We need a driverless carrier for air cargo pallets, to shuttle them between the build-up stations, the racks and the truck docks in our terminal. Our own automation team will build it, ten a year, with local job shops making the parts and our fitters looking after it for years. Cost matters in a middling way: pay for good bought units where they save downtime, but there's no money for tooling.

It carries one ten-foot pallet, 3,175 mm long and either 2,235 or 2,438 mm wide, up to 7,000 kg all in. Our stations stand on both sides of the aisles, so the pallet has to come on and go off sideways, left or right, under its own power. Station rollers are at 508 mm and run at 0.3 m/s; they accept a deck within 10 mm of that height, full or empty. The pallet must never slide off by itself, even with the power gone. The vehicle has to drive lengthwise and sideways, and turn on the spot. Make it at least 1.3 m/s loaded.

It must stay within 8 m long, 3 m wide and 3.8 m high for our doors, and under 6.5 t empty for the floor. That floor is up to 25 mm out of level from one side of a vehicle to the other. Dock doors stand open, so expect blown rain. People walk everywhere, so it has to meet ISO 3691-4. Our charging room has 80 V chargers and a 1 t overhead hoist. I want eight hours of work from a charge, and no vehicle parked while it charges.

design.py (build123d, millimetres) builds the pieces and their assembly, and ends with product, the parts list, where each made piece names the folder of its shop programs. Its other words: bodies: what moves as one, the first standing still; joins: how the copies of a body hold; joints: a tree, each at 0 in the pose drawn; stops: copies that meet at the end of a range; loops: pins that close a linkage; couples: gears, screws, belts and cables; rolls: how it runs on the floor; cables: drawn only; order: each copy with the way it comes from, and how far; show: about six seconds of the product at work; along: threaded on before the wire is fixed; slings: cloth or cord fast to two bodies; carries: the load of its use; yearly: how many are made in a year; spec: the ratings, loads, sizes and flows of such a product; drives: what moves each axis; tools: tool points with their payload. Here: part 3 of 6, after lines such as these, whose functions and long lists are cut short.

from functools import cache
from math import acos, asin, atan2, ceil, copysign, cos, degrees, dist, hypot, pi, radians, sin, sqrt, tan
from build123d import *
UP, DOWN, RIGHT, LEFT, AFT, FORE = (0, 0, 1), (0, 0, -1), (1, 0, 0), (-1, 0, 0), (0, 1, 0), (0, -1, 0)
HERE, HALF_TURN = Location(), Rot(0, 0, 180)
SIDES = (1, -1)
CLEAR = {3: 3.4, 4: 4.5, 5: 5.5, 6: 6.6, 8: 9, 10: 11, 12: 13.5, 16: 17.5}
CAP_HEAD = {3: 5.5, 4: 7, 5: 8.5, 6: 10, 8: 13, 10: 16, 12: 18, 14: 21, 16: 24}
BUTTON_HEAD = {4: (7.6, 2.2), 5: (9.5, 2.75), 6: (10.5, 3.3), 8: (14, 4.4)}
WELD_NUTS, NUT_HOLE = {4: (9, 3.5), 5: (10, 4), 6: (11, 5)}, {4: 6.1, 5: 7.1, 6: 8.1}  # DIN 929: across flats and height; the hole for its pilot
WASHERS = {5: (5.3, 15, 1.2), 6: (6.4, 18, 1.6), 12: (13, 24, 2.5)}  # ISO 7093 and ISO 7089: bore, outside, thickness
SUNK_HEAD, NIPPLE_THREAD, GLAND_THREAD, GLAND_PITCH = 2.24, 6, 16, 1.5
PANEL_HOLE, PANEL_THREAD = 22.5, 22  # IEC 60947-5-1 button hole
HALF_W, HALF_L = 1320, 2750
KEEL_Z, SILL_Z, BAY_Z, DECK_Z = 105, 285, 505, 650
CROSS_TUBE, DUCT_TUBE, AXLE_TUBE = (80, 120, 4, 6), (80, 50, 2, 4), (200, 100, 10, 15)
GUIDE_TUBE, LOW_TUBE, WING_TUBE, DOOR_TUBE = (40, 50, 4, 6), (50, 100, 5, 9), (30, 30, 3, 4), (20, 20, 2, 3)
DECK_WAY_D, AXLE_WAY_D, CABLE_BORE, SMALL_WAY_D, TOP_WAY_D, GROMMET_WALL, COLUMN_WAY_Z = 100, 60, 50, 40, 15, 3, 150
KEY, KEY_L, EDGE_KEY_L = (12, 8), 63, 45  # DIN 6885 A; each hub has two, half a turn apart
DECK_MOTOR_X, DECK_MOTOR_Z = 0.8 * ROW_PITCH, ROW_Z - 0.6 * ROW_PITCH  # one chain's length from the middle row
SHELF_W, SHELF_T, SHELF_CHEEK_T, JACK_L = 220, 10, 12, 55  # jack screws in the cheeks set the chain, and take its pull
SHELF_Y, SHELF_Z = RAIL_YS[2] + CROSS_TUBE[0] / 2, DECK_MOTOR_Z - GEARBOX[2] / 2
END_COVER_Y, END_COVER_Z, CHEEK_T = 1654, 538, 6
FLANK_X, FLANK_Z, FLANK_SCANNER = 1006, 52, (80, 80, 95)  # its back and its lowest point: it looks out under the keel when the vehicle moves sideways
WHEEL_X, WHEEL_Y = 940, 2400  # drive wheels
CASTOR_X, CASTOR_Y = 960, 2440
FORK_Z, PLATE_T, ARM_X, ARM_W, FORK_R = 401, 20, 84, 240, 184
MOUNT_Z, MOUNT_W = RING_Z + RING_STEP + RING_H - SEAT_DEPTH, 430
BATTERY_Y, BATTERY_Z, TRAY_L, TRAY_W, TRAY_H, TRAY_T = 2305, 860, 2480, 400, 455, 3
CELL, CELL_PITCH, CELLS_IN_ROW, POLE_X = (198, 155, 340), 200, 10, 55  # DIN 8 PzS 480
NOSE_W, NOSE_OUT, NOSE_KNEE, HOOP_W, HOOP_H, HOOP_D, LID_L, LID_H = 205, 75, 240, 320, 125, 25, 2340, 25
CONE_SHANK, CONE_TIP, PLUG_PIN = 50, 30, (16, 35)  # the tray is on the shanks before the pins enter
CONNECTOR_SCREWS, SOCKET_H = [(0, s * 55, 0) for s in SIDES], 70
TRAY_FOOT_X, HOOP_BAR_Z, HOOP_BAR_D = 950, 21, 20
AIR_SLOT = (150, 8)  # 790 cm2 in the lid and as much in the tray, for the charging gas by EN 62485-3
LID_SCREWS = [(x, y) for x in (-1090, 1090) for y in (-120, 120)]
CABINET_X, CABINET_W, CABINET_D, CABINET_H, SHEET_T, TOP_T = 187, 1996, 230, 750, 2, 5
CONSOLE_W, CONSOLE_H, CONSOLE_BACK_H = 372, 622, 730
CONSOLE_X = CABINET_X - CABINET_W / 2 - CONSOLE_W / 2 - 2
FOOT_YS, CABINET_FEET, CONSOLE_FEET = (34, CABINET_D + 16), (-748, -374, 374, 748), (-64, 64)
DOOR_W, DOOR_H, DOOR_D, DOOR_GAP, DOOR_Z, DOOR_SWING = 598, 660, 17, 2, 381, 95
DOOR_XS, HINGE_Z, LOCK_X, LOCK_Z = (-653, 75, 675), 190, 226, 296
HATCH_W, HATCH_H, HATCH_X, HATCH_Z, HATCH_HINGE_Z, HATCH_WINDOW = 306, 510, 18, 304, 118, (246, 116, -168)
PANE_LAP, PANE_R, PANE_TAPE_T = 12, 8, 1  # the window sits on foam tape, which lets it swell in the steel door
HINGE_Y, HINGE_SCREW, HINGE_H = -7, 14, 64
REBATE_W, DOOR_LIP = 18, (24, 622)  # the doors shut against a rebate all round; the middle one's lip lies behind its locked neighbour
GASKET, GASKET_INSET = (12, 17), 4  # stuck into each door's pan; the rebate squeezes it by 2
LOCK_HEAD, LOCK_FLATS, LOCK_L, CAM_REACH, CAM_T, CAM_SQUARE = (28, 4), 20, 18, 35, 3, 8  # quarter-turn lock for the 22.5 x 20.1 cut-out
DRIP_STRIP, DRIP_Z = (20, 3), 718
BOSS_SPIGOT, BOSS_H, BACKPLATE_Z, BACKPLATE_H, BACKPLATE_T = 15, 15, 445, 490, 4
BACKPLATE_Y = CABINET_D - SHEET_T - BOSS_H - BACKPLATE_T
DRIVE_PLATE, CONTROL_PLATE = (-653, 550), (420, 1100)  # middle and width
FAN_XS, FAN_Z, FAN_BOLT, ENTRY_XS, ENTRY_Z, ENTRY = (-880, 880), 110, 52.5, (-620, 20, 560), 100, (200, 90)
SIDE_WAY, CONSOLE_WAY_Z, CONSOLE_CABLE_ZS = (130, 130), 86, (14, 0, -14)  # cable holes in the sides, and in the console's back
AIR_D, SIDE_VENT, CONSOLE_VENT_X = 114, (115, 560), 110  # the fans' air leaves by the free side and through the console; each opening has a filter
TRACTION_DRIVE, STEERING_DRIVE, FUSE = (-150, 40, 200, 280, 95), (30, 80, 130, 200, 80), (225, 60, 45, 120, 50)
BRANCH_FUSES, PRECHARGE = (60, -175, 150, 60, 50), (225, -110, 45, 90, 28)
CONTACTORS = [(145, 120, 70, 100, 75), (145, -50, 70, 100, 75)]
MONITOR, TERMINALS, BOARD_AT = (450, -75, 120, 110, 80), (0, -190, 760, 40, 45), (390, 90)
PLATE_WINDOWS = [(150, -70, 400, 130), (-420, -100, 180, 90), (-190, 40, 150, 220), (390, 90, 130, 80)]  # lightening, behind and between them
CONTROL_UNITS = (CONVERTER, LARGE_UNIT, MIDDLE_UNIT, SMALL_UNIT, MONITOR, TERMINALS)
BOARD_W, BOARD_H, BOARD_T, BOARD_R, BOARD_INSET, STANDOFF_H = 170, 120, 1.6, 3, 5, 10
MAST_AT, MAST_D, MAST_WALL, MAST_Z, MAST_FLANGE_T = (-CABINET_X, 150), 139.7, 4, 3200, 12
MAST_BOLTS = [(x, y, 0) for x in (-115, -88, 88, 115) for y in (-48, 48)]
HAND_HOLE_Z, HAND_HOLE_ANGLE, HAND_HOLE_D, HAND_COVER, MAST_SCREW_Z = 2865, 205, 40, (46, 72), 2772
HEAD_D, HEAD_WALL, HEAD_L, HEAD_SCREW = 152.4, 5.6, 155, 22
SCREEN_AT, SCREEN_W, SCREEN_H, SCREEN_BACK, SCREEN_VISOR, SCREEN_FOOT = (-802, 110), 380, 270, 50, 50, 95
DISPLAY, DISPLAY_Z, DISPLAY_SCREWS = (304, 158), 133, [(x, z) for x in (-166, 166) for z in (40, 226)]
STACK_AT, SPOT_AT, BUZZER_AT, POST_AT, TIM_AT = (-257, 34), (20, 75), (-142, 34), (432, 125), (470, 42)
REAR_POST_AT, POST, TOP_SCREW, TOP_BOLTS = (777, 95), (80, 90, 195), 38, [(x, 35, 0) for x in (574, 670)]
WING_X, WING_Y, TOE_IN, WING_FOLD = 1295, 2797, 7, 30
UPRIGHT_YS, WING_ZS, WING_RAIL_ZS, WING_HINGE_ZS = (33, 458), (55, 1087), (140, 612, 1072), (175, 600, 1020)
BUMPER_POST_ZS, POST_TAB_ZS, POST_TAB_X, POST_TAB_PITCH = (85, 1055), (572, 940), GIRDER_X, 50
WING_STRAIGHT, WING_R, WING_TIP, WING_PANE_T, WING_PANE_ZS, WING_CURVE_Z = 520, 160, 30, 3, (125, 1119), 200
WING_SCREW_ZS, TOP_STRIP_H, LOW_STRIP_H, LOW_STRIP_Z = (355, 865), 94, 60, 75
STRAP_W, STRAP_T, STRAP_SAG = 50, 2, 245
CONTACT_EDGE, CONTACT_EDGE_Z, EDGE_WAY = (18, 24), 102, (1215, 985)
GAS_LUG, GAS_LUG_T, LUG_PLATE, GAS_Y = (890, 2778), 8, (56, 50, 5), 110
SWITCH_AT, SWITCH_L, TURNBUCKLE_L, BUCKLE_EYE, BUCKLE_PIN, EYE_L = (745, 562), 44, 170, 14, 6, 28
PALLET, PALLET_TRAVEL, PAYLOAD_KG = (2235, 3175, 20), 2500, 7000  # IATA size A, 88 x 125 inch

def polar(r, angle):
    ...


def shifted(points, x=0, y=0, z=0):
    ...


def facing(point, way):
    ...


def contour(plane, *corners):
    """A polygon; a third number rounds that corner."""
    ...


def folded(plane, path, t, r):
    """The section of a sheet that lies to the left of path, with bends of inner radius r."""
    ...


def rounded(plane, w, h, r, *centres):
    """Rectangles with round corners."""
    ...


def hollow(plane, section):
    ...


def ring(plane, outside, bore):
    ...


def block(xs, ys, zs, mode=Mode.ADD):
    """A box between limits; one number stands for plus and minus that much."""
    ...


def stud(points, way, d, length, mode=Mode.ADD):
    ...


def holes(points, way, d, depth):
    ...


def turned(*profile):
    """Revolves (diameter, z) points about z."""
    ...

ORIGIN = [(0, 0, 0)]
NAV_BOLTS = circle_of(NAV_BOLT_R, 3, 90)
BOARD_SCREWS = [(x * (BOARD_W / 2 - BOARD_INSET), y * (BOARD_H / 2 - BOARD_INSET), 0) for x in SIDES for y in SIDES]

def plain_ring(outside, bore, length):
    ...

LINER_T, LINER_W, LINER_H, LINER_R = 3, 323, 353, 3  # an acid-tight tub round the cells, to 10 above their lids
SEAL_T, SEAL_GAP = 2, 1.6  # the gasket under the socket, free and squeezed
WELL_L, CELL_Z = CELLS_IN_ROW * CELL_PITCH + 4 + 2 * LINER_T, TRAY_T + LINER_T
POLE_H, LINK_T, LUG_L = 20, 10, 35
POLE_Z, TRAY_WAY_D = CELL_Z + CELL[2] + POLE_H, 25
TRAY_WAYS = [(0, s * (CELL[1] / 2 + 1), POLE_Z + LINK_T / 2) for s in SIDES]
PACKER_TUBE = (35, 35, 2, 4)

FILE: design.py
@cache
def make_tray_partition():
    """Its corners follow the tray's bend, and it is welded tight all round, so that the end bays stay dry."""
    half = TRAY_W / 2 - TRAY_T
    with BuildPart() as partition:
        extrude(folded(Plane.XZ, [(110, TRAY_H + LID_H), (0, TRAY_H + LID_H), (0, TRAY_T)], TRAY_T, TRAY_T), half, both=True)
        extrude(rounded(Plane.YZ, 2 * half, 2 * TRAY_H, TRAY_T, (0, TRAY_H + TRAY_T)), 110, mode=Mode.INTERSECT)
        holes([(LID_SCREWS[-1][0] - WELL_L / 2, s * LID_SCREWS[-1][1], TRAY_H + LID_H) for s in SIDES], DOWN, NUT_HOLE[6], TRAY_T)
        holes(TRAY_WAYS, RIGHT, TRAY_WAY_D, TRAY_T)
        extrude(rounded(Plane.YZ, *AIR_SLOT, 3, *[(s * 90, z) for s in SIDES for z in range(406, 455, 16)]), TRAY_T, mode=Mode.SUBTRACT)
    return partition.part


@cache
def make_tray_liner():
    """Bent hot."""
    half = LINER_W / 2
    with BuildPart() as liner:
        extrude(folded(Plane.YZ, [(-half, LINER_H), (-half, 0), (half, 0), (half, LINER_H)], LINER_T, LINER_R), WELL_L / 2 - LINER_T - 0.5, both=True)
    return liner.part


@cache
def make_liner_end():
    half, r = LINER_W / 2, LINER_R + LINER_T
    with BuildPart() as end:
        extrude(contour(Plane.YZ, (-half, LINER_H), (-half, 0, r), (half, 0, r), (half, LINER_H)), LINER_T / 2, both=True)
    return end.part


@cache
def make_cell_packer():
    with BuildPart() as packer:
        extrude(hollow(Plane.YZ, PACKER_TUBE), WELL_L / 2, both=True)
    return packer.part


@cache
def make_tray_foot():
    with BuildPart() as foot:
        extrude(hollow(Plane.XZ, PACKER_TUBE), TRAY_W / 2 - 10, both=True)
    return foot.part


@cache
def make_battery_nose():
    t = TRAY_T
    with BuildPart() as nose:
        extrude(folded(Plane.XZ, [(0, 0), (NOSE_OUT, 0), (NOSE_OUT, NOSE_KNEE), (22, TRAY_H)], t, t), NOSE_W / 2, both=True)
    return nose.part


@cache
def make_nose_cheek():
    t = TRAY_T
    with BuildPart() as cheek:
        extrude(contour(Plane.XZ, (0, 0), (NOSE_OUT, 0, 2 * t), (NOSE_OUT, NOSE_KNEE, 2 * t), (22, TRAY_H), (0, TRAY_H)), t / 2, both=True)
    return cheek.part


HOOP_LEG, HOOP_R = 150, 40


@cache
def make_lifting_hoop():
    top = HOOP_H - HOOP_D / 2
    with BuildPart() as hoop:
        with BuildLine(Plane.YZ) as path:
            FilletPolyline((-HOOP_W / 2, -HOOP_LEG), (-HOOP_W / 2, top), (HOOP_W / 2, top), (HOOP_W / 2, -HOOP_LEG), radius=HOOP_R)
        with BuildSketch(Plane.XY.offset(-HOOP_LEG)):
            with Locations((0, -HOOP_W / 2)):
                Circle(HOOP_D / 2)
        sweep(path=path.line)
    return hoop.part


@cache
def make_hoop_bar():
    with BuildPart() as bar:
        Cylinder(HOOP_BAR_D / 2, HOOP_W - HOOP_D)
    return bar.part


@cache
def make_battery_lid():
    t, half = SHEET_T, TRAY_W / 2 + SHEET_T + 1
    with BuildPart() as lid:
        extrude(folded(Plane.YZ, [(half, -LID_H - 8), (half, t), (-half, t), (-half, -LID_H - 8)], t, 2 * t), LID_L / 2, both=True)
        holes([(x, y, 0) for x, y in LID_SCREWS], UP, CLEAR[6], t)
        extrude(rounded(Plane.XY, *AIR_SLOT[::-1], 3, *[(x, s * 90) for x in range(-960, 961, 60) for s in SIDES]), t, mode=Mode.SUBTRACT)
    return lid.part


POLES = [(s * POLE_X, 0, CELL[2]) for s in SIDES]


@cache
def make_battery_cell():
    with BuildPart() as cell:
        block(CELL[0] / 2, CELL[1] / 2, (0, CELL[2]))
        stud(POLES, UP, 30, POLE_H)
        holes(shifted(POLES, z=POLE_H), DOWN, 10, 18)
        stud([(0, 0, CELL[2])], UP, 40, 28)  # vent plug
    return cell.part


def cell_link(span):
    with BuildPart() as link:
        with BuildSketch():
            SlotCenterToCenter(span, 30)
        extrude(amount=LINK_T)
        holes([(s * span / 2, 0, 0) for s in SIDES], UP, CLEAR[10], LINK_T)
    return link.part


@cache
def make_pole_lug(h=LINK_T):
    with BuildPart() as lug:
        stud(ORIGIN, UP, 30, LINK_T)
        block((-LUG_L, -12), 9, (0, h))
        holes(ORIGIN, UP, CLEAR[10], LINK_T)
    return lug.part


@cache
def make_cell_link():
    return cell_link(CELL_PITCH - 2 * POLE_X)


@cache
def make_cross_link():
    return cell_link(CELL[1] + 2)


@cache
def make_battery_plug():
    """On the vehicle, behind the isolator."""
    h = BATTERY_Z - DECK_Z - 5
    with BuildPart() as plug:
        extrude(rounded(Plane.XY, 80, 134, 8), 6)
        block(40, 30, (0, h))
        stud([(s * 20, 0, h) for s in SIDES], UP, PLUG_PIN[0], PLUG_PIN[1] + 5)
        holes(CONNECTOR_SCREWS, UP, CLEAR[5], 6)
    return plug.part


@cache
def make_battery_socket():
    """Inside the tray, with its live contacts shrouded."""
    with BuildPart() as socket:
        extrude(rounded(Plane.XY, 92, 134, 8), 10)
        block(40, 30, (0, SOCKET_H))
        extrude(rounded(Plane.XY, 72, 38, 12), -TRAY_T - SEAL_GAP)
        holes([(s * 20, 0, -TRAY_T - SEAL_GAP) for s in SIDES], UP, PLUG_PIN[0], PLUG_PIN[1] + 5)
        holes(CONNECTOR_SCREWS, UP, 6, 10)
    return socket.part


@cache
def make_socket_gasket():
    with BuildPart() as gasket:
        extrude(rounded(Plane.XY, 92, 134, 8), SEAL_T)
        extrude(rounded(Plane.XY, 74, 40, 12), SEAL_T, mode=Mode.SUBTRACT)
        holes(CONNECTOR_SCREWS, UP, CLEAR[6], SEAL_T)
    return gasket.part


# ---- Cabinets and consoles ----

FOOT_W, WALL_H = 50, CABINET_H - TOP_T


def hinge_places(x, z, reach):
    return [(x, 0, z + s * reach) for s in SIDES]


# Doors: middle, and the side of the hinges
DOORS = list(zip(DOOR_XS, (1, -1, 1)))
DOOR_AXES = [x + hand * (DOOR_W + DOOR_GAP) / 2 for x, hand in DOORS]
HATCH_AXIS = HATCH_X - (HATCH_W + DOOR_GAP) / 2


@cache
def make_cabinet_front():
    t, w, h = SHEET_T, DOOR_W + 2 * DOOR_GAP, DOOR_H + 2 * DOOR_GAP
    with BuildPart() as front:
        extrude(folded(Plane.YZ, [(0, WALL_H), (0, 0), (FOOT_W, 0)], t, t), CABINET_W / 2 - t, both=True)
        for x in DOOR_XS:
            block((x - w / 2, x + w / 2), (0, t), (DOOR_Z - h / 2, DOOR_Z + h / 2), Mode.SUBTRACT)
        holes([(x, FOOT_YS[0], 0) for x in CABINET_FEET], UP, CLEAR[8], t)
        for axis, (_, hand) in zip(DOOR_AXES, DOORS):
            holes(hinge_places(axis + hand * HINGE_SCREW, DOOR_Z, HINGE_Z), AFT, CLEAR[5], t)
    return front.part


HINGE_BAR_T = 5


@cache
def make_hinge_bar():
    with BuildPart() as bar:
        extrude(rounded(Plane.XZ, 13, 2 * HINGE_Z + HINGE_H, 2), -HINGE_BAR_T)
        holes(hinge_places(0, 0, HINGE_Z), AFT, 5, HINGE_BAR_T)
    return bar.part

def backplate_screws(plate):
    x, w = plate
    return [(x + s * (w / 2 - 15), BACKPLATE_Y, BACKPLATE_Z + t * (BACKPLATE_H / 2 - 15)) for s in SIDES for t in SIDES]


FAN_SCREWS = [(s * FAN_BOLT, 0, s * FAN_BOLT) for s in SIDES]


@cache
def make_cabinet_back():
    t = SHEET_T
    with BuildPart() as back:
        extrude(folded(Plane.YZ, [(-t, WALL_H), (-t, 0), (32, 0)], t, t), CABINET_W / 2 - t, both=True)
        holes([(x, FOOT_YS[1] - CABINET_D, 0) for x in CABINET_FEET], UP, CLEAR[8], t)
        extrude(rounded(Plane.XZ, *ENTRY, 20, *[(x, ENTRY_Z) for x in ENTRY_XS]), t, mode=Mode.SUBTRACT)
        holes([(x, 0, z) for x, _, z in backplate_screws(DRIVE_PLATE) + backplate_screws(CONTROL_PLATE)], FORE, BOSS_SPIGOT, t)
        for x in FAN_XS:
            holes([(x, 0, FAN_Z)], FORE, AIR_D, t)
            holes(shifted(FAN_SCREWS, x, z=FAN_Z), FORE, CLEAR[4], t)
    return back.part


@cache
def make_cabinet_side():
    with BuildPart() as side:
        block(SHEET_T / 2, (0, CABINET_D), (0, WALL_H))
        holes([(-SHEET_T / 2, *SIDE_WAY)], RIGHT, CABLE_BORE, SHEET_T)
        holes([(-SHEET_T / 2, *SIDE_VENT)], RIGHT, AIR_D, SHEET_T)
    return side.part


def foot_screws(at, way=0):
    return [(at[0] + s * TOP_SCREW * (1 - way), at[1] + s * TOP_SCREW * way, 0) for s in SIDES]


POST_SCREWS = [(s * 20, POST[1] / 2 + 12, 0) for s in SIDES]
HOOD_SCREWS, FACE_SCREWS = [(s * 140, SCREEN_BACK + 16, 0) for s in SIDES], [(x, -18, 0) for x in (-140, 0, 140)]
SCREEN_SCREWS = HOOD_SCREWS + FACE_SCREWS


def cabinet_top(front):
    post = POST_AT if front else REAR_POST_AT
    with BuildPart() as top:
        block(CABINET_W / 2, (0, CABINET_D), (-TOP_T, 0))
        holes(shifted(POST_SCREWS, *post), DOWN, 5, TOP_T)
        holes([(*post, 0)], DOWN, 20, TOP_T)
        if front:
            holes(shifted(MAST_BOLTS, *MAST_AT), DOWN, CLEAR[12], TOP_T)
            holes([(*MAST_AT, 0)], DOWN, 60, TOP_T)
            holes(shifted(SCREEN_SCREWS, *SCREEN_AT), DOWN, 5, TOP_T)
            holes([(*ANTENNA_WAY, 0)], DOWN, ANTENNA_WAY_D, TOP_T)
            holes(TOP_BOLTS, DOWN, 10, TOP_T)
            holes([(SCREEN_AT[0], SCREEN_AT[1] + 28, 0)], DOWN, 25, TOP_T)
            for at in (STACK_AT, SPOT_AT, BUZZER_AT, TIM_AT):
                holes(foot_screws(at), DOWN, 5, TOP_T)
                holes([(*at, 0)], DOWN, TOP_WAY_D, TOP_T)
    return top.part


@cache
def make_front_cabinet_top():
    return cabinet_top(True)


@cache
def make_rear_cabinet_top():
    return cabinet_top(False)


@cache
def make_door_rail():
    with BuildPart() as rail:
        extrude(hollow(Plane.YZ, DOOR_TUBE), CABINET_W / 2 - SHEET_T, both=True)
    return rail.part


@cache
def make_hatch_rail():
    with BuildPart() as rail:
        extrude(hollow(Plane.YZ, DOOR_TUBE), CONSOLE_W / 2 - SHEET_T, both=True)
    return rail.part


def rebate(width, h, *openings):
    """A frame from side to side and from rail to rail. h, openings: the height of the doors, and their middle and width."""
    with BuildPart() as frame:
        block(width / 2 - SHEET_T, (0, SHEET_T), h / 2 + DOOR_GAP + 1)
        for x, w in openings:
            extrude(rounded(Plane.XZ, w - 2 * REBATE_W, h - 2 * REBATE_W, 15, (x, 0)), -SHEET_T, mode=Mode.SUBTRACT)
    return frame.part


@cache
def make_door_rebate():
    return rebate(CABINET_W, DOOR_H, (DOOR_XS[0], DOOR_W), (sum(DOOR_XS[1:]) / 2, 2 * DOOR_W + DOOR_GAP))


@cache
def make_hatch_rebate():
    return rebate(CONSOLE_W, HATCH_H, (HATCH_X, HATCH_W))


@cache
def make_door_lip():
    with BuildPart() as lip:
        extrude(rounded(Plane.XZ, *DOOR_LIP, 3), -SHEET_T)
    return lip.part


@cache
def make_drip_strip():
    with BuildPart() as strip:
        half = CABINET_W / 2
        extrude(contour(Plane.XY, (-half, 0), (-half, -DRIP_STRIP[0], 5), (half, -DRIP_STRIP[0], 5), (half, 0)), DRIP_STRIP[1])
    return strip.part


@cache
def make_backplate_boss():
    with BuildPart() as boss:
        turned((6, -SHEET_T), (BOSS_SPIGOT - 0.1, -SHEET_T), (BOSS_SPIGOT - 0.1, 0), (20, 0), (20, BOSS_H), (6, BOSS_H))
    return boss.part


def lock_place(x, z, cam_way):
    """On the door's outer face, with z inward and x along the shut cam."""
    return Location(Plane((x, 0, z), cam_way, AFT))


def lock_section(plane, d, flats):
    with BuildSketch(plane) as sketch:
        Circle(d / 2)
        Rectangle(flats, d + 1, mode=Mode.INTERSECT)
    return sketch.sketch


def door(w, h, hinge_z, locks=(), window=None):
    """Hinged at +x."""
    t, corner = SHEET_T, 3 * SHEET_T
    with BuildPart() as leaf:
        extrude(folded(Plane.XY, [(-w / 2, DOOR_D), (-w / 2, 0), (w / 2, 0), (w / 2, DOOR_D)], t, t), h / 2 - corner, both=True)
        extrude(folded(Plane.YZ, [(DOOR_D, h / 2), (0, h / 2), (0, -h / 2), (DOOR_D, -h / 2)], t, t), w / 2 - corner, both=True)
        holes(hinge_places((w + DOOR_GAP) / 2 - HINGE_SCREW, 0, hinge_z), AFT, NUT_HOLE[5], t)
        for lock in locks:
            extrude(lock_section(Plane(lock_place(*lock)), PANEL_HOLE, LOCK_FLATS + 0.1), t, mode=Mode.SUBTRACT)
        if window:
            extrude(rounded(Plane.XZ, window[0], window[1], 8, (0, window[2])), -t, mode=Mode.SUBTRACT)
    return leaf.part


DOOR_LOCKS = [(-LOCK_X, s * LOCK_Z, (0, 0, s)) for s in SIDES]
HATCH_LOCKS = [(DOOR_H / 2 - LOCK_Z - HATCH_W / 2, -50, LEFT)]


@cache
def make_locked_door():
    return door(DOOR_W, DOOR_H, HINGE_Z, DOOR_LOCKS)


@cache
def make_plain_door():
    return door(DOOR_W, DOOR_H, HINGE_Z)


@cache
def make_console_door():
    w, h, z = HATCH_WINDOW
    return door(HATCH_W, HATCH_H, HATCH_HINGE_Z, HATCH_LOCKS, (w, h, -z))  # it hangs the other way up


HATCH_PANE = (HATCH_WINDOW[0] + 2 * PANE_LAP, HATCH_WINDOW[1] + 2 * PANE_LAP, PANE_R)


@cache
def make_console_window():
    with BuildPart() as pane:
        extrude(rounded(Plane.XZ, *HATCH_PANE), -SHEET_T)
    return pane.part


@cache
def make_window_tape():
    with BuildPart() as tape:
        with BuildSketch(Plane.XZ):
            RectangleRounded(*HATCH_PANE)
            Rectangle(*HATCH_WINDOW[:2], mode=Mode.SUBTRACT)
        extrude(amount=-PANE_TAPE_T)
    return tape.part


@cache
def make_gasket(w, h, hinge_z):
    """A hollow profile, notched at the hinges' nuts."""
    width, height = GASKET
    with BuildPart() as gasket:
        extrude(hollow(Plane.XZ, (w - 2 * GASKET_INSET, h - 2 * GASKET_INSET, width, 25)), -height)  # drawn solid
        holes(hinge_places((w + DOOR_GAP) / 2 - HINGE_SCREW, 0, hinge_z), AFT, 12, 7)
    return gasket.part


def hinge_leaf(side, knuckles):
    for z0, z1 in knuckles:
        stud([(0, HINGE_Y, z0)], UP, 12, z1 - z0)
        block((0, side * 8), (HINGE_Y, -1), (z0, z1))
    block((side * 6.5, side * 21), (-4, 0), HINGE_H / 2)
    holes([(side * HINGE_SCREW, 0, 0)], FORE, CLEAR[5], 4)


@cache
def make_hinge_frame_leaf():
    with BuildPart() as leaf:
        hinge_leaf(1, [(-HINGE_H / 2, -HINGE_H / 4), (HINGE_H / 4, HINGE_H / 2)])
        stud([(0, HINGE_Y, -HINGE_H / 2)], UP, 6, HINGE_H)
    return leaf.part


@cache
def make_hinge_door_leaf():
    with BuildPart() as leaf:
        hinge_leaf(-1, [(0.1 - HINGE_H / 4, HINGE_H / 4 - 0.1)])
        holes([(0, HINGE_Y, -HINGE_H / 2)], UP, 6.1, HINGE_H)
    return leaf.part


CAM_Y, LOCK_LANE = DOOR_D + SHEET_T + 0.1, 45


@cache
def make_lock_body():
    """It goes in from outside, up to its head; its flats keep it from turning."""
    d, h = LOCK_HEAD
    with BuildPart() as lock:
        turned((0, -h), (d - 4, -h), (d, 2 - h), (d, 0), (0, 0))
        extrude(lock_section(Plane.XY, PANEL_THREAD, LOCK_FLATS), LOCK_L)
        holes([(0, 0, -h)], UP, 17.1, 9.1)
        holes(ORIGIN, UP, 12.1, LOCK_L)
    return lock.part


@cache
def make_lock_insert():
    """For a square key."""
    with BuildPart() as insert:
        turned((0, 3), (17, 3), (17, 5), (12, 5), (12, CAM_Y), (0, CAM_Y))
        block(CAM_SQUARE / 2, CAM_SQUARE / 2, (-LOCK_HEAD[1], CAM_Y + CAM_T - 0.2))
        holes([(0, 0, CAM_Y + CAM_T)], DOWN, 6, 14)
    return insert.part


@cache
def make_lock_cam():
    """Its tongue's edges are bent up as ramps, which draw the door on to its gasket."""
    face = [(-10, 3.2), (-2, 0), (2, 0), (10, 3.2)]
    with BuildPart() as cam:
        block((-10, 12), 10, (0, CAM_T))
        extrude(contour(Plane.YZ.offset(12), *face, *[(y, z + CAM_T) for y, z in reversed(face)]), CAM_REACH, dir=RIGHT)
        extrude(rounded(Plane.XY, CAM_REACH + 10, 18, 3, (CAM_REACH / 2 - 5, 0)), 3 * CAM_T, mode=Mode.INTERSECT)
        block(CAM_SQUARE / 2, CAM_SQUARE / 2, (0, CAM_T), Mode.SUBTRACT)
    return cam.part


CONSOLE_SLOPE = degrees(atan2(CONSOLE_BACK_H - CONSOLE_H, CABINET_D))
ISOLATOR_AT = Pos(0, 0, CONSOLE_H) * Rot(CONSOLE_SLOPE, 0, 0) * Pos(0, 125, 0)
ISOLATOR_D, ISOLATOR_L, ISOLATOR_STUD = 60, 60, 12  # its shrouded body, and the place of its four terminals


@cache
def make_console_front():
    t, w, h = SHEET_T, HATCH_W + 2 * DOOR_GAP, HATCH_H + 2 * DOOR_GAP
    slope = (ISOLATOR_AT * Pos(0, 0, -1)).position - ISOLATOR_AT.position
    with BuildPart() as front:
        extrude(folded(Plane.YZ, [(CABINET_D - t - 1, CONSOLE_BACK_H - (t + 1) * tan(radians(CONSOLE_SLOPE))), (0, CONSOLE_H), (0, 0), (FOOT_W, 0)], t, t), CONSOLE_W / 2 - t, both=True)
        block((HATCH_X - w / 2, HATCH_X + w / 2), (0, t), (HATCH_Z - h / 2, HATCH_Z + h / 2), Mode.SUBTRACT)
        holes([(x, FOOT_YS[0], 0) for x in CONSOLE_FEET], UP, CLEAR[8], t)
        holes(hinge_places(HATCH_AXIS - HINGE_SCREW, HATCH_Z, HATCH_HINGE_Z), AFT, NUT_HOLE[5], t)
        holes([ISOLATOR_AT.position], slope, ISOLATOR_D + 2, t)
        holes([(ISOLATOR_AT * Pos(p)).position for p in foot_screws((0, 0))], slope, NUT_HOLE[5], t)
    return front.part


@cache
def make_console_back():
    t = SHEET_T
    with BuildPart() as back:
        extrude(folded(Plane.YZ, [(-t, CONSOLE_BACK_H), (-t, 0), (32, 0)], t, t), CONSOLE_W / 2 - t, both=True)
        holes([(x, FOOT_YS[1] - CABINET_D, 0) for x in CONSOLE_FEET], UP, CLEAR[8], t)
        holes([(0, 0, CONSOLE_WAY_Z)], FORE, CABLE_BORE, t)
        holes([(CONSOLE_VENT_X, 0, FAN_Z)], FORE, AIR_D, t)
    return back.part


def console_side(vented):
    with BuildPart() as side:
        extrude(contour(Plane.YZ, (0, 0), (CABINET_D, 0), (CABINET_D, CONSOLE_BACK_H), (0, CONSOLE_H, 2 * SHEET_T)), SHEET_T / 2, both=True)
        holes([(-SHEET_T / 2, *SIDE_WAY)], RIGHT, CABLE_BORE, SHEET_T)
        if vented:
            holes([(-SHEET_T / 2, *SIDE_VENT)], RIGHT, AIR_D, SHEET_T)
    return side.part


@cache
def make_console_side():
    return console_side(False)


@cache
def make_inner_console_side():
    return console_side(True)


@cache
def make_isolator_base():
    with BuildPart() as base:
        turned((0, -ISOLATOR_L), (ISOLATOR_D, -ISOLATOR_L), (ISOLATOR_D, 0), (100, 0), (100, 12, 3), (56, 12), (56, 26), (0, 26))
        holes(foot_screws((0, 0)), UP, CLEAR[5], 12)
    return base.part


@cache
def make_isolator_knob():
    with BuildPart() as knob:
        turned((0, 26), (62, 26), (62, 44, 5), (0, 44))
        block((0, 60), 9, (32, 44))
    return knob.part


# ---- Electrical units ----

def unit_screws(unit):
    x, z, w, h, _ = unit
    return [(x + s * (w / 2 + 10), 0, z) if w > 3 * h else (x, 0, z + s * (h / 2 + 10)) for s in SIDES]


def backplate(plate, units, board=False):
    with BuildPart() as sheet:
        extrude(rounded(Plane.XZ, plate[1], BACKPLATE_H, 5), -BACKPLATE_T)
        holes(shifted(backplate_screws(plate), -plate[0], -BACKPLATE_Y, -BACKPLATE_Z), AFT, CLEAR[6], BACKPLATE_T)
        holes([p for unit in units for p in unit_screws(unit)], AFT, 5, BACKPLATE_T)
        if board:
            for x, z, w, h in PLATE_WINDOWS:
                extrude(rounded(Plane.XZ, w, h, 15, (x, z)), -BACKPLATE_T, mode=Mode.SUBTRACT)
            holes([(BOARD_AT[0] + x, 0, BOARD_AT[1] + y) for x, y, _ in BOARD_SCREWS], AFT, 3, BACKPLATE_T)
    return sheet.part


@cache
def make_drive_plate():
    return backplate(DRIVE_PLATE, [TRACTION_DRIVE, STEERING_DRIVE, FUSE, BRANCH_FUSES, PRECHARGE, *CONTACTORS])


@cache
def make_control_plate():
    return backplate(CONTROL_PLATE, CONTROL_UNITS, board=True)


@cache
def make_unit(unit, fins=0, plugs=0):
    """A cased unit with two feet, its back on y = 0."""
    x, z, w, h, d = unit
    feet = shifted(unit_screws(unit), -x, 0, -z)
    with BuildPart() as case:
        block(w / 2, (-d, 0), h / 2)
        for u, _, v in feet:
            block((u - 10, u + 10), (-3, 0), (v - 10, v + 10))
        holes(feet, FORE, CLEAR[5], 3)
        if fins:
            with Locations(*[(w * ((k + 0.5) / fins - 0.5), -d, h / 4) for k in range(fins)]):
                Box(6, 24, h, mode=Mode.SUBTRACT)
        if plugs:
            with Locations(*[(w * ((k + 0.5) / plugs - 0.5), -d - 5, 18 - h / 2) for k in range(plugs)]):
                Box(0.6 * w / plugs, 10, 20)
    return case.part


@cache
def make_filter_fan():
    with BuildPart() as fan:
        extrude(rounded(Plane.XZ, 120, 120, 6), 25)
        holes(ORIGIN, FORE, 116, 25)
        stud(ORIGIN, FORE, 45, 25)
        block(59, (-25, -22), 3)
        block(3, (-25, -22), 59)
        holes(FAN_SCREWS, FORE, CLEAR[4], 25)
    return fan.part


MAT_D, MAT_T = 122, 5


@cache
def make_vent_louvre():
    """It snaps into a sheet that lies under z = 0; its slats shed water toward -y."""
    bore = AIR_D - 3
    with BuildPart() as louvre:
        for y in range(-54, 55, 9):
            extrude(contour(Plane.YZ, (y + 3, 7), (y + 5, 7), (y - 3, 14), (y - 5, 14)), MAT_D / 2 + 1, both=True)
        stud(ORIGIN, UP, MAT_D + 1, 14, Mode.INTERSECT)
        turned((bore, -5), (AIR_D - 1, -5), (AIR_D + 1, -SHEET_T), (AIR_D, -SHEET_T), (AIR_D, 0), (130, 0), (126, 14), (MAT_D, 14), (MAT_D, 2), (bore, 2))
    return louvre.part


@cache
def make_filter_mat():
    with BuildPart() as mat:
        stud([(0, 0, 2)], UP, MAT_D, MAT_T)
    return mat.part


@cache
def make_relay_board():
    with BuildPart() as board:
        extrude(rounded(Plane.XY, BOARD_W, BOARD_H, BOARD_R), BOARD_T)
        holes(BOARD_SCREWS, UP, 3.2, BOARD_T)
    return board.part


@cache
def make_standoff():
    with BuildPart() as standoff:
        with BuildSketch():
            RegularPolygon(2.75, 6, major_radius=False)
        extrude(amount=STANDOFF_H)
        stud(ORIGIN, DOWN, 3, 6)
        holes([(0, 0, STANDOFF_H)], DOWN, 3, 7)
    return standoff.part


# ---- Mast, screen and lamps ----

MAST_L = MAST_Z - DECK_Z - CABINET_H - MAST_FLANGE_T
HEAD_SCREWS = [(polar(1, angle), HEAD_SCREW) for angle in (30, 150, 270)]


@cache
def make_mast():
    with BuildPart() as mast:
        extrude(ring(Plane.XY, MAST_D, MAST_D - 2 * MAST_WALL), MAST_L)
        holes([(0, 0, MAST_L + HAND_HOLE_Z - MAST_Z)], (*polar(1, HAND_HOLE_ANGLE), 0), HAND_HOLE_D, MAST_D)
        holes([(0, 0, MAST_L + MAST_SCREW_Z - MAST_Z)], (*polar(1, HAND_HOLE_ANGLE), 0), 5, MAST_D)
    return mast.part


@cache
def make_hand_hole_cover():
    """From the mast's axis; it lies toward +x."""
    with BuildPart() as cover:
        extrude(ring(Plane.XY, MAST_D + 6, MAST_D), HAND_COVER[1] / 2, both=True)
        extrude(rounded(Plane.YZ, *HAND_COVER, 8), MAST_D, mode=Mode.INTERSECT)
        stud([(MAST_D / 2 + 0.1, 0, 0)], LEFT, HAND_HOLE_D, 10)
    return cover.part


@cache
def make_mast_flange():
    with BuildPart() as flange:
        extrude(rounded(Plane.XY, 270, 156, 10), MAST_FLANGE_T)
        holes(MAST_BOLTS, UP, CLEAR[12], MAST_FLANGE_T)
        holes(ORIGIN, UP, 60, MAST_FLANGE_T)
    return flange.part


@cache
def make_head_sleeve():
    with BuildPart() as sleeve:
        extrude(ring(Plane.XY, HEAD_D, HEAD_D - 2 * HEAD_WALL), HEAD_L)
        for way, z in HEAD_SCREWS:
            holes([(0, 0, z)], (*way, 0), 5, HEAD_D)
    return sleeve.part


@cache
def make_head_plate():
    with BuildPart() as plate:
        extrude(ring(Plane.XY, HEAD_D + 18, GLAND_THREAD), SHELF_T)
        holes(NAV_BOLTS, UP, 6, SHELF_T)
    return plate.part


@cache
def make_navigation_scanner():
    with BuildPart() as scanner:
        turned((0, 0), (136, 0), (136, 6), (100, 6), (100, 130), (84, 136), (84, 205), (92, 205), (92, 222, 6), (0, 222))
        holes(NAV_BOLTS, UP, CLEAR[6], 6)
    return scanner.part


CLIP_H, HORN_X, HORN_ANGLE, ANTENNA_WAY, ANTENNA_WAY_D = 24, -140, -15, (-400, 186), 25


@cache
def make_mast_clip():
    with BuildPart() as clip:
        extrude(ring(Plane.XY, MAST_D + 6, MAST_D), CLIP_H)
        block((HORN_X - 48, -MAST_D / 2 - 1), 25, (CLIP_H - 5, CLIP_H))
        holes(shifted(foot_screws((HORN_X, 0)), z=CLIP_H), DOWN, 5, 5)
    return clip.part


def footed():
    """The flange that the lamps and small sensors stand on."""
    extrude(rounded(Plane.XY, 2 * TOP_SCREW + 16, 30, 8), 4)
    holes(foot_screws((0, 0)), UP, CLEAR[5], 4)


@cache
def make_radio_antenna():
    with BuildPart() as antenna:
        footed()
        turned((0, 0), (60, 0), (60, 85, 28), (0, 85))
    return antenna.part


STACK_D, STACK_BASE, STACK_LAMP = 56, 26, 50


@cache
def make_stack_base():
    with BuildPart() as base:
        footed()
        stud(ORIGIN, UP, STACK_D, STACK_BASE)
    return base.part


@cache
def make_stack_module():
    with BuildPart() as module:
        turned((0, 0), (STACK_D - 4, 0), (STACK_D - 4, 3), (STACK_D, 3), (STACK_D, STACK_LAMP, 2), (0, STACK_LAMP))
    return module.part


@cache
def make_spot_lamp():
    with BuildPart() as lamp:
        footed()
        stud(ORIGIN, UP, 26, 45)
        with BuildSketch(Plane.XY.offset(88)):
            with BuildLine():
                Polyline((12, -33), (0, -33), (0, 40), (30, 40), (52, 0), (52, -22), (46, -22))
                ThreePointArc((46, -22), (30, -29), (12, -33))
            make_face()
        revolve(axis=Axis((0, 0, 88), AFT))
    return lamp.part


@cache
def make_buzzer():
    with BuildPart() as buzzer:
        footed()
        turned((0, 0), (52, 0), (52, 42), (44, 42), (44, 66, 8), (0, 66))
    return buzzer.part


@cache
def make_contour_scanner():
    with BuildPart() as scanner:
        footed()
        extrude(rounded(Plane.XY, 60, 60, 6), 50)
        stud(ORIGIN, UP, 56, 76)
    return scanner.part


@cache
def make_sensor_post():
    w, d, h = POST
    with BuildPart() as post:
        extrude(rounded(Plane.XY, w, d, 5), h)
        block(w / 2 - 5, (0, d / 2 + 24), (0, 4))
        block((2, 26), (-d / 2, 3 - d / 2), (h - 95, h - 22), Mode.SUBTRACT)
        holes(POST_SCREWS, UP, CLEAR[5], 4)
        stud([(-30, -d / 2, z) for z in (32, h - 18)], FORE, 8, 2)  # its cover's screws
        stud([(0, 0, h)], UP, 12, 10)
    return post.part


@cache
def make_sensor_lens():
    w, d, h = POST
    with BuildPart() as lens:
        block((2, 26), (-d / 2, 3 - d / 2), (h - 95, h - 22))
    return lens.part


@cache
def make_screen_hood():
    t = SHEET_T
    with BuildPart() as hood:
        extrude(folded(Plane.YZ, [(SCREEN_BACK + 30, t), (SCREEN_BACK, t), (SCREEN_BACK, SCREEN_H), (-SCREEN_VISOR, SCREEN_H)], t, t), SCREEN_W / 2 - t, both=True)
        holes(HOOD_SCREWS, UP, CLEAR[5], t)
    return hood.part


@cache
def make_screen_wing():
    with BuildPart() as wing:
        extrude(contour(Plane.YZ, (SCREEN_BACK, 0), (SCREEN_BACK, SCREEN_H, 2 * SHEET_T), (-SCREEN_VISOR, SCREEN_H, 3), (-SCREEN_FOOT, 0)), SHEET_T / 2, both=True)
    return wing.part


@cache
def make_screen_face():
    with BuildPart() as face:
        extrude(folded(Plane.YZ, [(0, SCREEN_H - SHEET_T), (0, SHEET_T), (-30, SHEET_T)], SHEET_T, SHEET_T), SCREEN_W / 2 - SHEET_T, both=True)
        holes(FACE_SCREWS, UP, CLEAR[5], SHEET_T)
        extrude(rounded(Plane.XZ, DISPLAY[0] + 2, DISPLAY[1] + 2, 3, (0, DISPLAY_Z)), -SHEET_T, mode=Mode.SUBTRACT)
        holes([(x, 0, z) for x, z in DISPLAY_SCREWS], AFT, NUT_HOLE[4], SHEET_T)
    return face.part


@cache
def make_touch_panel():
    w, h = DISPLAY
    with BuildPart() as panel:
        extrude(rounded(Plane.XZ, w + 46, h + 52, 8, (0, DISPLAY_Z)), 6)
        extrude(rounded(Plane.XZ, w, h, 4, (0, DISPLAY_Z)), -34)
        extrude(rounded(Plane.XZ.offset(4), w, h, 4, (0, DISPLAY_Z)), 2, mode=Mode.SUBTRACT)
        holes([(x, 0, z) for x, z in DISPLAY_SCREWS], FORE, CLEAR[4], 6)
    return panel.part


@cache
def make_touch_glass():
    with BuildPart() as glass:
        extrude(rounded(Plane.XZ.offset(4), *DISPLAY, 4, (0, DISPLAY_Z)), 2)
    return glass.part


# ---- Bumpers ----

TUBE_HALF = WING_TUBE[0] / 2
WING_RAIL_L = UPRIGHT_YS[1] - UPRIGHT_YS[0] - WING_TUBE[0]
WING_MIDDLE, LOW_RAIL_SCREWS = sum(UPRIGHT_YS) / 2, (-175, 0, 175)
UPRIGHT_SCREW_ZS, EYE_SCREW = (*WING_SCREW_ZS, *WING_RAIL_ZS[1:]), (UPRIGHT_YS[1], SWITCH_AT[1])
WING_SCREWS = [*[(y, z) for y in UPRIGHT_YS for z in UPRIGHT_SCREW_ZS], *[(WING_MIDDLE, z) for z in WING_RAIL_ZS[1:]],
               *[(WING_MIDDLE + y, WING_RAIL_ZS[0]) for y in LOW_RAIL_SCREWS], EYE_SCREW]


@cache
def make_bumper_post():
    with BuildPart() as post:
        extrude(hollow(Plane.XY, WING_TUBE), BUMPER_POST_ZS[1] - BUMPER_POST_ZS[0])
    return post.part


@cache
def make_post_tab():
    reach = WING_X - TUBE_HALF - POST_TAB_X
    with BuildPart() as tab:
        extrude(contour(Plane.XZ, (reach, -40), (reach, 40), (-12, 40, 5), (-12, -40, 5)), CHEEK_T / 2, both=True)
        holes([(0, -CHEEK_T / 2, s * POST_TAB_PITCH / 2) for s in SIDES], AFT, CLEAR[6], CHEEK_T)
    return tab.part


def wing_upright(*more):
    with BuildPart() as post:
        extrude(hollow(Plane.XY, WING_TUBE), WING_ZS[1] - WING_ZS[0])
        holes([(TUBE_HALF, 0, z - WING_ZS[0]) for z in (LOW_STRIP_Z, *UPRIGHT_SCREW_ZS, *more)], LEFT, CLEAR[5], WING_TUBE[0])
    return post.part


@cache
def make_wing_upright():
    return wing_upright()


@cache
def make_outer_wing_upright():
    return wing_upright(EYE_SCREW[1])


def wing_rail(stay, screws=(0,)):
    with BuildPart() as rail:
        extrude(hollow(Plane.XZ, WING_TUBE), WING_RAIL_L / 2, both=True)
        holes([(TUBE_HALF, y, 0) for y in screws], LEFT, CLEAR[5], WING_TUBE[0])
        if stay:
            holes([(0, GAS_Y - WING_MIDDLE, TUBE_HALF)], DOWN, CLEAR[6], WING_TUBE[1])
    return rail.part


@cache
def make_wing_rail():
    return wing_rail(False)


@cache
def make_stay_rail():
    return wing_rail(True)


@cache
def make_low_wing_rail():
    return wing_rail(False, LOW_RAIL_SCREWS)


@cache
def make_wing_hinge_pin():
    with BuildPart() as half:
        stud(ORIGIN, DOWN, 18, 30)
        stud(ORIGIN, UP, 10, 24)
        block(4, (HALF_L + WING_TUBE[1] - WING_Y, 0), (-30, 0))
    return half.part


@cache
def make_wing_hinge_eye():
    with BuildPart() as half:
        stud(ORIGIN, UP, 18, 30)
        block(4, (0, UPRIGHT_YS[0] - TUBE_HALF), (0, 30))
        holes(ORIGIN, UP, 10.1, 25)
    return half.part


WING_CENTRE = Vector(TUBE_HALF - WING_R, WING_STRAIGHT)
WING_TURN = 90 - TOE_IN


def wing_tip(out, along=WING_TIP / 2):
    """A point on the straight tip of the wing, so far outside the frame's face."""
    return WING_CENTRE + Vector(polar(WING_R + out, WING_TURN)) + Vector(polar(along, WING_TURN + 90))


def wing_skin(z, start, out, t):
    """The section of a pane or strip: straight, round the corner, and a straight tip."""
    with BuildSketch(Plane.XY.offset(z)) as sketch:
        with BuildLine():
            for o in (out, out + t):
                Line((TUBE_HALF + o, start), (TUBE_HALF + o, WING_STRAIGHT))
                CenterArc(WING_CENTRE, WING_R + o, 0, WING_TURN)
                Line(wing_tip(o, 0), wing_tip(o, WING_TIP))
            Line((TUBE_HALF + out, start), (TUBE_HALF + out + t, start))
            Line(wing_tip(out, WING_TIP), wing_tip(out + t, WING_TIP))
        make_face()
    return sketch.sketch


TIP_WAY = (*polar(1, WING_TURN), 0)


@cache
def make_right_wing_pane():
    z0, z1 = WING_PANE_ZS
    with BuildPart() as pane:
        extrude(wing_skin(z0, UPRIGHT_YS[0] - TUBE_HALF, 0, WING_PANE_T), z1 - z0, dir=UP)
        block(2 * WING_R, (UPRIGHT_YS[1] + TUBE_HALF, WING_STRAIGHT + 2 * WING_R), (z0, WING_CURVE_Z), Mode.SUBTRACT)
        holes([(TUBE_HALF, y, z) for y, z in WING_SCREWS], RIGHT, 7, WING_PANE_T)
        holes([wing_tip(0) + Vector(0, 0, WING_RAIL_ZS[2])], TIP_WAY, 7, WING_PANE_T)
    return pane.part


@cache
def make_left_wing_pane():
    with BuildPart() as pane:
        add(mirror(make_right_wing_pane(), Plane.YZ, mode=Mode.PRIVATE))
    return pane.part


def wing_strip(h, start, out, t, *more):
    with BuildPart() as strip:
        extrude(wing_skin(-h / 2, start, out, t), h, dir=UP)
        holes([(TUBE_HALF + out, y, 0) for y in (*UPRIGHT_YS, *more)], RIGHT, CLEAR[5], t)
        holes([wing_tip(out)], TIP_WAY, CLEAR[5], t)
    return strip.part


@cache
def make_top_strip():
    return wing_strip(TOP_STRIP_H, -30, WING_PANE_T, SHEET_T, WING_MIDDLE)


@cache
def make_low_strip():
    return wing_strip(LOW_STRIP_H, 5, 0, WING_PANE_T)


@cache
def make_contact_edge():
    """It stands proud round the wing's tip, and trips at a touch whether or not the wing folds."""
    t, h = CONTACT_EDGE
    with BuildPart() as edge:
        extrude(wing_skin(-h / 2, UPRIGHT_YS[1] + TUBE_HALF, WING_PANE_T, t), h, dir=UP)
    return edge.part


def wing_place(side):
    return Pos(side * WING_X, WING_Y) * Rot(0, 0, side * TOE_IN)


STRAP_AT = (wing_place(1) * Pos(wing_tip(0))).position


def strap(sag, twist):
    """Webbing from wing tip to wing tip; its ends lie flat on y = 0."""
    half, free = STRAP_AT.X + WING_TIP / 2, STRAP_AT.X - WING_TIP / 2 - 15
    stations = [-half, *[free * k / 12 for k in range(-12, 13)], half] if sag else [-half, half]
    with BuildPart() as webbing:
        for x in stations:
            part = max(-1, min(1, x / free))
            with BuildSketch(Plane((x, -STRAP_T / 2, sag * (part ** 2 - 1)), AFT, RIGHT)):
                Rectangle(STRAP_T, STRAP_W, rotation=twist * (1 + sin(part * pi / 2)) / 2)
        loft(ruled=True)
        holes([(s * STRAP_AT.X, 0, 0) for s in SIDES], FORE, CLEAR[5], STRAP_T)
    return webbing.part


@cache
def make_top_strap():
    return strap(STRAP_SAG, 180)


@cache
def make_low_band():
    return strap(0, 0)


def gas_length(fold):
    eye = (wing_place(1) * Rot(0, 0, fold) * Pos(0, GAS_Y)).position
    return dist((eye.X, eye.Y), GAS_LUG)


GAS_L, GAS_STROKE, GAS_EYE = gas_length(0), gas_length(0) - gas_length(WING_FOLD), 10


@cache
def make_gas_spring_tube():
    with BuildPart() as tube:
        stud(ORIGIN, UP, 16, GAS_EYE)
        block((0, 45), 5, (0, GAS_EYE))
        stud([(42, 0, GAS_EYE / 2)], RIGHT, 19, 178)
        holes([(200, 0, GAS_EYE / 2)], LEFT, 15.1, GAS_STROKE + 20)
        holes([(220, 0, GAS_EYE / 2)], LEFT, 8.1, 20)
        holes(ORIGIN, UP, 6.1, GAS_EYE)
    return tube.part


@cache
def make_gas_spring_rod():
    with BuildPart() as rod:
        stud([(180, 0, GAS_EYE / 2)], RIGHT, 15, 20)
        stud([(180, 0, GAS_EYE / 2)], RIGHT, 8, GAS_L - 186)
        stud([(GAS_L, 0, 0)], UP, 16, GAS_EYE)
        holes([(GAS_L, 0, 0)], UP, 6.1, GAS_EYE)
    return rod.part


@cache
def make_wire_eye():
    with BuildPart() as eye:
        extrude(ring(Plane.YZ.shift_origin((0, 0, EYE_L - 10)), 20, 10), 3, both=True)
        stud(ORIGIN, UP, 14, 11)
        holes(ORIGIN, UP, 5, 9)
    return eye.part


@cache
def make_wire_switch():
    with BuildPart() as switch:
        block(15, (0, 4), 36)
        block(15, (0, 30), 18)
        stud(ORIGIN, AFT, 12, SWITCH_L + BUCKLE_EYE)
        block(7, (SWITCH_L - 1, SWITCH_L + BUCKLE_EYE), 3, Mode.SUBTRACT)  # the plunger ends in a clevis, with its pin
        stud([(0, SWITCH_L + BUCKLE_EYE / 2, -3)], UP, BUCKLE_PIN, 6)
        holes([(0, 0, s * 27) for s in SIDES], AFT, CLEAR[5], 4)
    return switch.part


@cache
def make_turnbuckle():
    """From the middle of the eye that hangs on the switch; it sets the pull wire's tension."""
    with BuildPart() as buckle:
        stud(ORIGIN, RIGHT, 5, TURNBUCKLE_L)
        stud([(35, 0, 0)], RIGHT, 14, TURNBUCKLE_L - 70)
        block((47, TURNBUCKLE_L - 47), 7, 3, Mode.SUBTRACT)
        stud([(0, 0, -3)], UP, BUCKLE_EYE, 6)
        holes([(0, 0, -3)], UP, BUCKLE_PIN, 6)
    return buckle.part


def pull_line(side):
    """From the switch's tip toward the wing's eye."""
    start = Vector(side * SWITCH_AT[0], HALF_L + SWITCH_L + BUCKLE_EYE / 2, SWITCH_AT[1])
    return Location(Plane(start, (wing_place(side) * Pos(-side * (TUBE_HALF + EYE_L), *EYE_SCREW)).position - start, UP))


# ---- The load ----

@cache
def make_pallet():
    w, l, h = PALLET
    with BuildPart() as pallet:
        extrude(rounded(Plane.XY, w, l, 50), h)
        extrude(rounded(Plane.XY.offset(4), w - 110, l - 110, 10), h, mode=Mode.SUBTRACT)
    return pallet.part


# Level sections of the freight under its film: height, x limits, y limits
CARGO = [(0, (-1040, 1030), (-1220, 1160)), (620, (-1045, 1030), (-1220, 1170)), (830, (-1035, 1020), (-1000, 1160)),
         (1080, (-1030, 560), (-420, 1150)), (1290, (-1010, -120), (420, 1130))]
NET_CORD, NET_PITCH = 12, 290


def freight(out):
    def outline(plane, k):
        levels = [(level[k], level[0] + out * (level is CARGO[-1])) for level in CARGO]
        return contour(plane, *[(span[1] + out, z) for span, z in levels], *[(span[0] - out, z) for span, z in levels[::-1]])

    with BuildPart() as heap:
        extrude(outline(Plane.YZ, 2), PALLET[0], both=True)
        extrude(outline(Plane.XZ, 1), PALLET[1], both=True, mode=Mode.INTERSECT)
    return heap.part


@cache
def make_cargo():
    return freight(0)


@cache
def make_cargo_net():
    mesh = NET_PITCH / sqrt(2) - NET_CORD
    skin = freight(NET_CORD) - freight(0)
    with BuildPart() as ties:
        with GridLocations(NET_PITCH, 0, 7, 1):
            Box(NET_CORD, PALLET[1], PALLET[1])
        add(skin, mode=Mode.INTERSECT)
    with BuildPart() as net:
        add(skin)
        with BuildSketch(Plane.YZ):
            with Locations(*[(j * NET_PITCH / 2, k * NET_PITCH / 2 + 20) for j in range(-9, 10) for k in range(10) if (j + k) % 2]):
                Rectangle(mesh, mesh, rotation=45)
        extrude(amount=PALLET[0] / 2, both=True, mode=Mode.SUBTRACT)
        add(ties.part)
    return net.part


# ---- Standard fasteners ----

def hex_socket(z, size, depth):
    with BuildSketch(Plane.XY.offset(z)) as sketch:
        RegularPolygon(0.4 * size, 6, major_radius=False)
    extrude(sketch.sketch, -depth, mode=Mode.SUBTRACT)


@cache
def make_screw(standard, size, length):
    with BuildPart() as screw:
        stud(ORIGIN, DOWN, size, length)
        if standard == "ISO4762":
            stud(ORIGIN, UP, CAP_HEAD[size], size)
            hex_socket(size, size, size / 2)
        elif standard == "ISO7380":
            d, h = BUTTON_HEAD[size]
            turned((0, 0), (d, 0), (d, 0.15 * h), (0.85 * d, 0.55 * h), (0.5 * d, h), (0, h))
            hex_socket(h, 0.7 * size, 0.6 * h)
        elif standard == "ISO10642":
            turned((0, 0), (SUNK_HEAD * size, 0), (size, (1 - SUNK_HEAD) * size / 2), (0, (1 - SUNK_HEAD) * size / 2))
            hex_socket(0, 0.8 * size, 0.35 * size)
        elif standard == "ISO4017":
            with BuildSketch():
                RegularPolygon(CAP_HEAD[size] / 2, 6, major_radius=False)
            extrude(amount={6: 4, 10: 6.4, 14: 8.8}.get(size, 0.625 * size))
        else:
            hex_socket(0, 0.6 * size, size / 2)
    return screw.part


NUTS = {4: (7, 5), 5: (8, 6.3), 6: (10, 7), 12: (18, 14.4)}  # ISO 10511: across flats, height

JAM_NUT, PANEL_NUT = (18, 10.8), (27, 5)  # ISO 4032 M12, and the locks' M22 x 1.5


@cache
def make_nut(size, sizes=None):
    across, h = sizes or NUTS[size]
    with BuildPart() as nut:
        with BuildSketch():
            RegularPolygon(across / 2, 6, major_radius=False)
            Circle(size / 2, mode=Mode.SUBTRACT)
        extrude(amount=h)
    return nut.part


@cache
def make_weld_nut(size):
    with BuildPart() as nut:
        with BuildSketch():
            RegularPolygon(WELD_NUTS[size][0] / 2, 6, major_radius=False)
            Circle(size / 2, mode=Mode.SUBTRACT)
        extrude(amount=WELD_NUTS[size][1])
        extrude(ring(Plane.XY, NUT_HOLE[size] - 0.05, size), -0.7)
    return nut.part


@cache
def make_washer(size):
    bore, outside, t = WASHERS[size]
    return plain_ring(outside, bore, t)


@cache
def make_grease_nipple():
    with BuildPart() as nipple:
        with BuildSketch():
            RegularPolygon(3.5, 6, major_radius=False)
        extrude(amount=3)
        turned((0, -5.5), (NIPPLE_THREAD, -5.5), (NIPPLE_THREAD, 3), (4.8, 6), (6.5, 7), (6.5, 8), (4.5, 9.5), (0, 9.5))
    return nipple.part


@cache
def make_cable_gland():
    with BuildPart() as gland:
        with BuildSketch():
            RegularPolygon(10, 6, major_radius=False)
        extrude(amount=4)
        turned((0, -8), (GLAND_THREAD, -8), (GLAND_THREAD, 7), (20, 7), (20, 25, 4), (0, 25))
        holes([(0, 0, -8)], UP, 10, 33)
    return gland.part


@cache
def make_grommet(d, t):
    """For a sheet that lies under z = 0."""
    bore, lip = d - 2 * GROMMET_WALL, d + 3
    with BuildPart() as grommet:
        turned((bore, 1), (lip, 1), (lip, 0), (d, 0), (d, -t), (lip, -t), (lip, -t - 1), (bore, -t - 1))
    return grommet.part


def pierce(cables, t):
    for x, y, d in cables:
        holes([(x, y, 1)], DOWN, d, t + 2)


@cache
def make_cable_seal(d, t, *cables):
    """A closed grommet for a sheet that lies under z = 0. cables: x, y and diameter; it grips each of them."""
    lip = d + 3
    with BuildPart() as seal:
        turned((0, 1), (lip, 1), (lip, 0), (d, 0), (d, -t), (lip, -t), (lip, -t - 1), (0, -t - 1))
        pierce(cables, t)
    return seal.part


@cache
def make_entry_seal(end, k):
    """All are bought alike, and pierced where that entry has its cables."""
    w, h = ENTRY
    with BuildPart() as seal:
        for z, out, t in ((1, 1.5, 1), (0, 0, SHEET_T), (-SHEET_T, 1.5, 1)):
            extrude(rounded(Plane.XY.offset(z), w + 2 * out, h + 2 * out, 20 + out), -t)
        pierce([(u - ENTRY_XS[k], ENTRY_Z - z, d) for u, z, d in WIRING[end].entering if abs(u - ENTRY_XS[k]) < w / 2], SHEET_T)
    return seal.part


@cache
def make_key(length):
    with BuildPart() as key:
        with BuildSketch():
            SlotOverall(length, KEY[0])
        extrude(amount=KEY[1])
    return key.part


# ---- How it goes together ----

PLACES, BODIES, JOINS, ORDER = {}, {"chassis": []}, [], []
JOINTS, STOPS, LOOPS, COUPLES, DRIVES, SLINGS, WHEELS = [], [], [], [], [], [], []
SCREW_NAMES = {"ISO4762": "Cap screw", "ISO7380": "Button screw", "ISO10642": "Countersunk screw", "ISO4017": "Hexagon bolt", "ISO4026": "Set screw"}
SCREWS = {}
# Each screw that has no lock nut is set with medium threadlocker; those on the cells' poles and through polycarbonate have a nylon patch instead.
# The M5 screws through the wings' panes and tubes are drawn to 1.2 N m only.


class Bench:
    """Sets copies in a frame of reference and on a body, and notes each step of the assembly."""

    def __init__(self, frame=HERE, body="chassis", steps=ORDER, name=None):
        self.frame, self.body, self.steps, self.name = frame, body, steps, name

    def at(self, place=HERE, body=None):
        return Bench(self.frame * place, body or self.body, self.steps, self.name)

    def aside(self, name, place=HERE, body=None):
        return Bench(self.frame * place, body or self.body, [], name)

    def point(self, *p):
        return [round(v, 3) for v in (self.frame * Pos(*p)).position]

    def way(self, way):
        return [round(v, 6) for v in (self.frame * Pos(way)).position - self.frame.position]

    def copy(self, piece, place=HERE, body=None):
        PLACES.setdefault(piece, []).append(self.frame * place)
        name = f"{piece}-{len(PLACES[piece])}"
        BODIES.setdefault(body or self.body, []).append(name)
        return name

    def step(self, names, way=UP, travel=300, then=(), **more):
        """way and travel: the first move out of its place; then: further moves."""
        if then:
            more["path"] = [self.way(move) for move in (times(way, travel), *then)]
        elif "in_place" not in more:
            more.update({"from": self.way(way), "travel": travel})
        self.steps.append({"put": names, **more})
        return names

    def put(self, piece, places=HERE, way=UP, travel=300, **more):
        """One place gives one name, a list of places a list of names."""
        many = isinstance(places, list)
        names = self.step([self.copy(piece, place) for place in (places if many else [places])], way, travel, **more)
        return names if many else names[0]

    def unit(self, parts, way=UP, travel=300, then=()):
        """The parts of one bought unit: piece, place, body."""
        return self.step([self.copy(*part) for part in parts], way, travel, then)

    def screws(self, standard, size, length, points, way, then=()):
        """The heads bear at the points and face that way."""
        piece = f"{SCREW_NAMES[standard]} M{size}x{length}"
        SCREWS[piece] = (standard, size, length)
        return self.put(piece, [facing(p, way) for p in points], way, length + 2 + (0 if then else size), then=then)

    def fit(self, group, way=UP, travel=300, then=()):
        ORDER.append({"group": group.name, "steps": group.steps})
        self.step(["@" + group.name], way, travel, then)

    def joint(self, name, kind, on, at, axis, **more):
        JOINTS.append({"name": name, "type": kind, "on": on, "moves": name, "at": self.point(*at), "axis": self.way(axis), **more})


def join(kind, these, those):
    as_list = lambda names: names if isinstance(names, list) else [names]
    JOINS.extend([a, b, kind] for a in as_list(these) for b in as_list(those))


def weld(these, those):
    join("weld", these, those)  # MAG fillet and butt welds; TIG on sheet and stainless


def on_plane(point, x_dir, z_dir):
    return Location(Plane(point, x_dir, z_dir))


def upright(point, way):
    """On a wall, with z out of it and y up."""
    return on_plane(point, Vector(UP).cross(Vector(way)), way)


def times(way, k):
    return tuple(k * v for v in way)


SHOP = Bench()
ENDS = {"front": SHOP.at(HALF_TURN), "rear": SHOP.at()}
FLANKS = {"right": SHOP.at(), "left": SHOP.at(HALF_TURN)}
WHEEL_PLACES = {"drive": Pos(WHEEL_X, WHEEL_Y), "castor": Pos(-CASTOR_X, CASTOR_Y) * HALF_TURN}
CABINET_PLACES = {"front": Pos(CABINET_X, -HALF_L, DECK_Z), "rear": Pos(CABINET_X, HALF_L, DECK_Z) * HALF_TURN}
CONSOLE_PLACES = {"front": Pos(CONSOLE_X, -HALF_L, DECK_Z), "rear": Pos(CONSOLE_X, HALF_L, DECK_Z) * HALF_TURN}
CONSOLE_SIDES = {"front": -1, "rear": 1}  # in the cabinet's frame
FLANK_SCANNER_PLACE, SHELF_PLACE = Pos(FLANK_X, 0, FLANK_Z), Pos(DECK_MOTOR_X, SHELF_Y, SHELF_Z)
AXLE_TUBE_Z = MOUNT_Z + PLATE_T + AXLE_TUBE[1] / 2
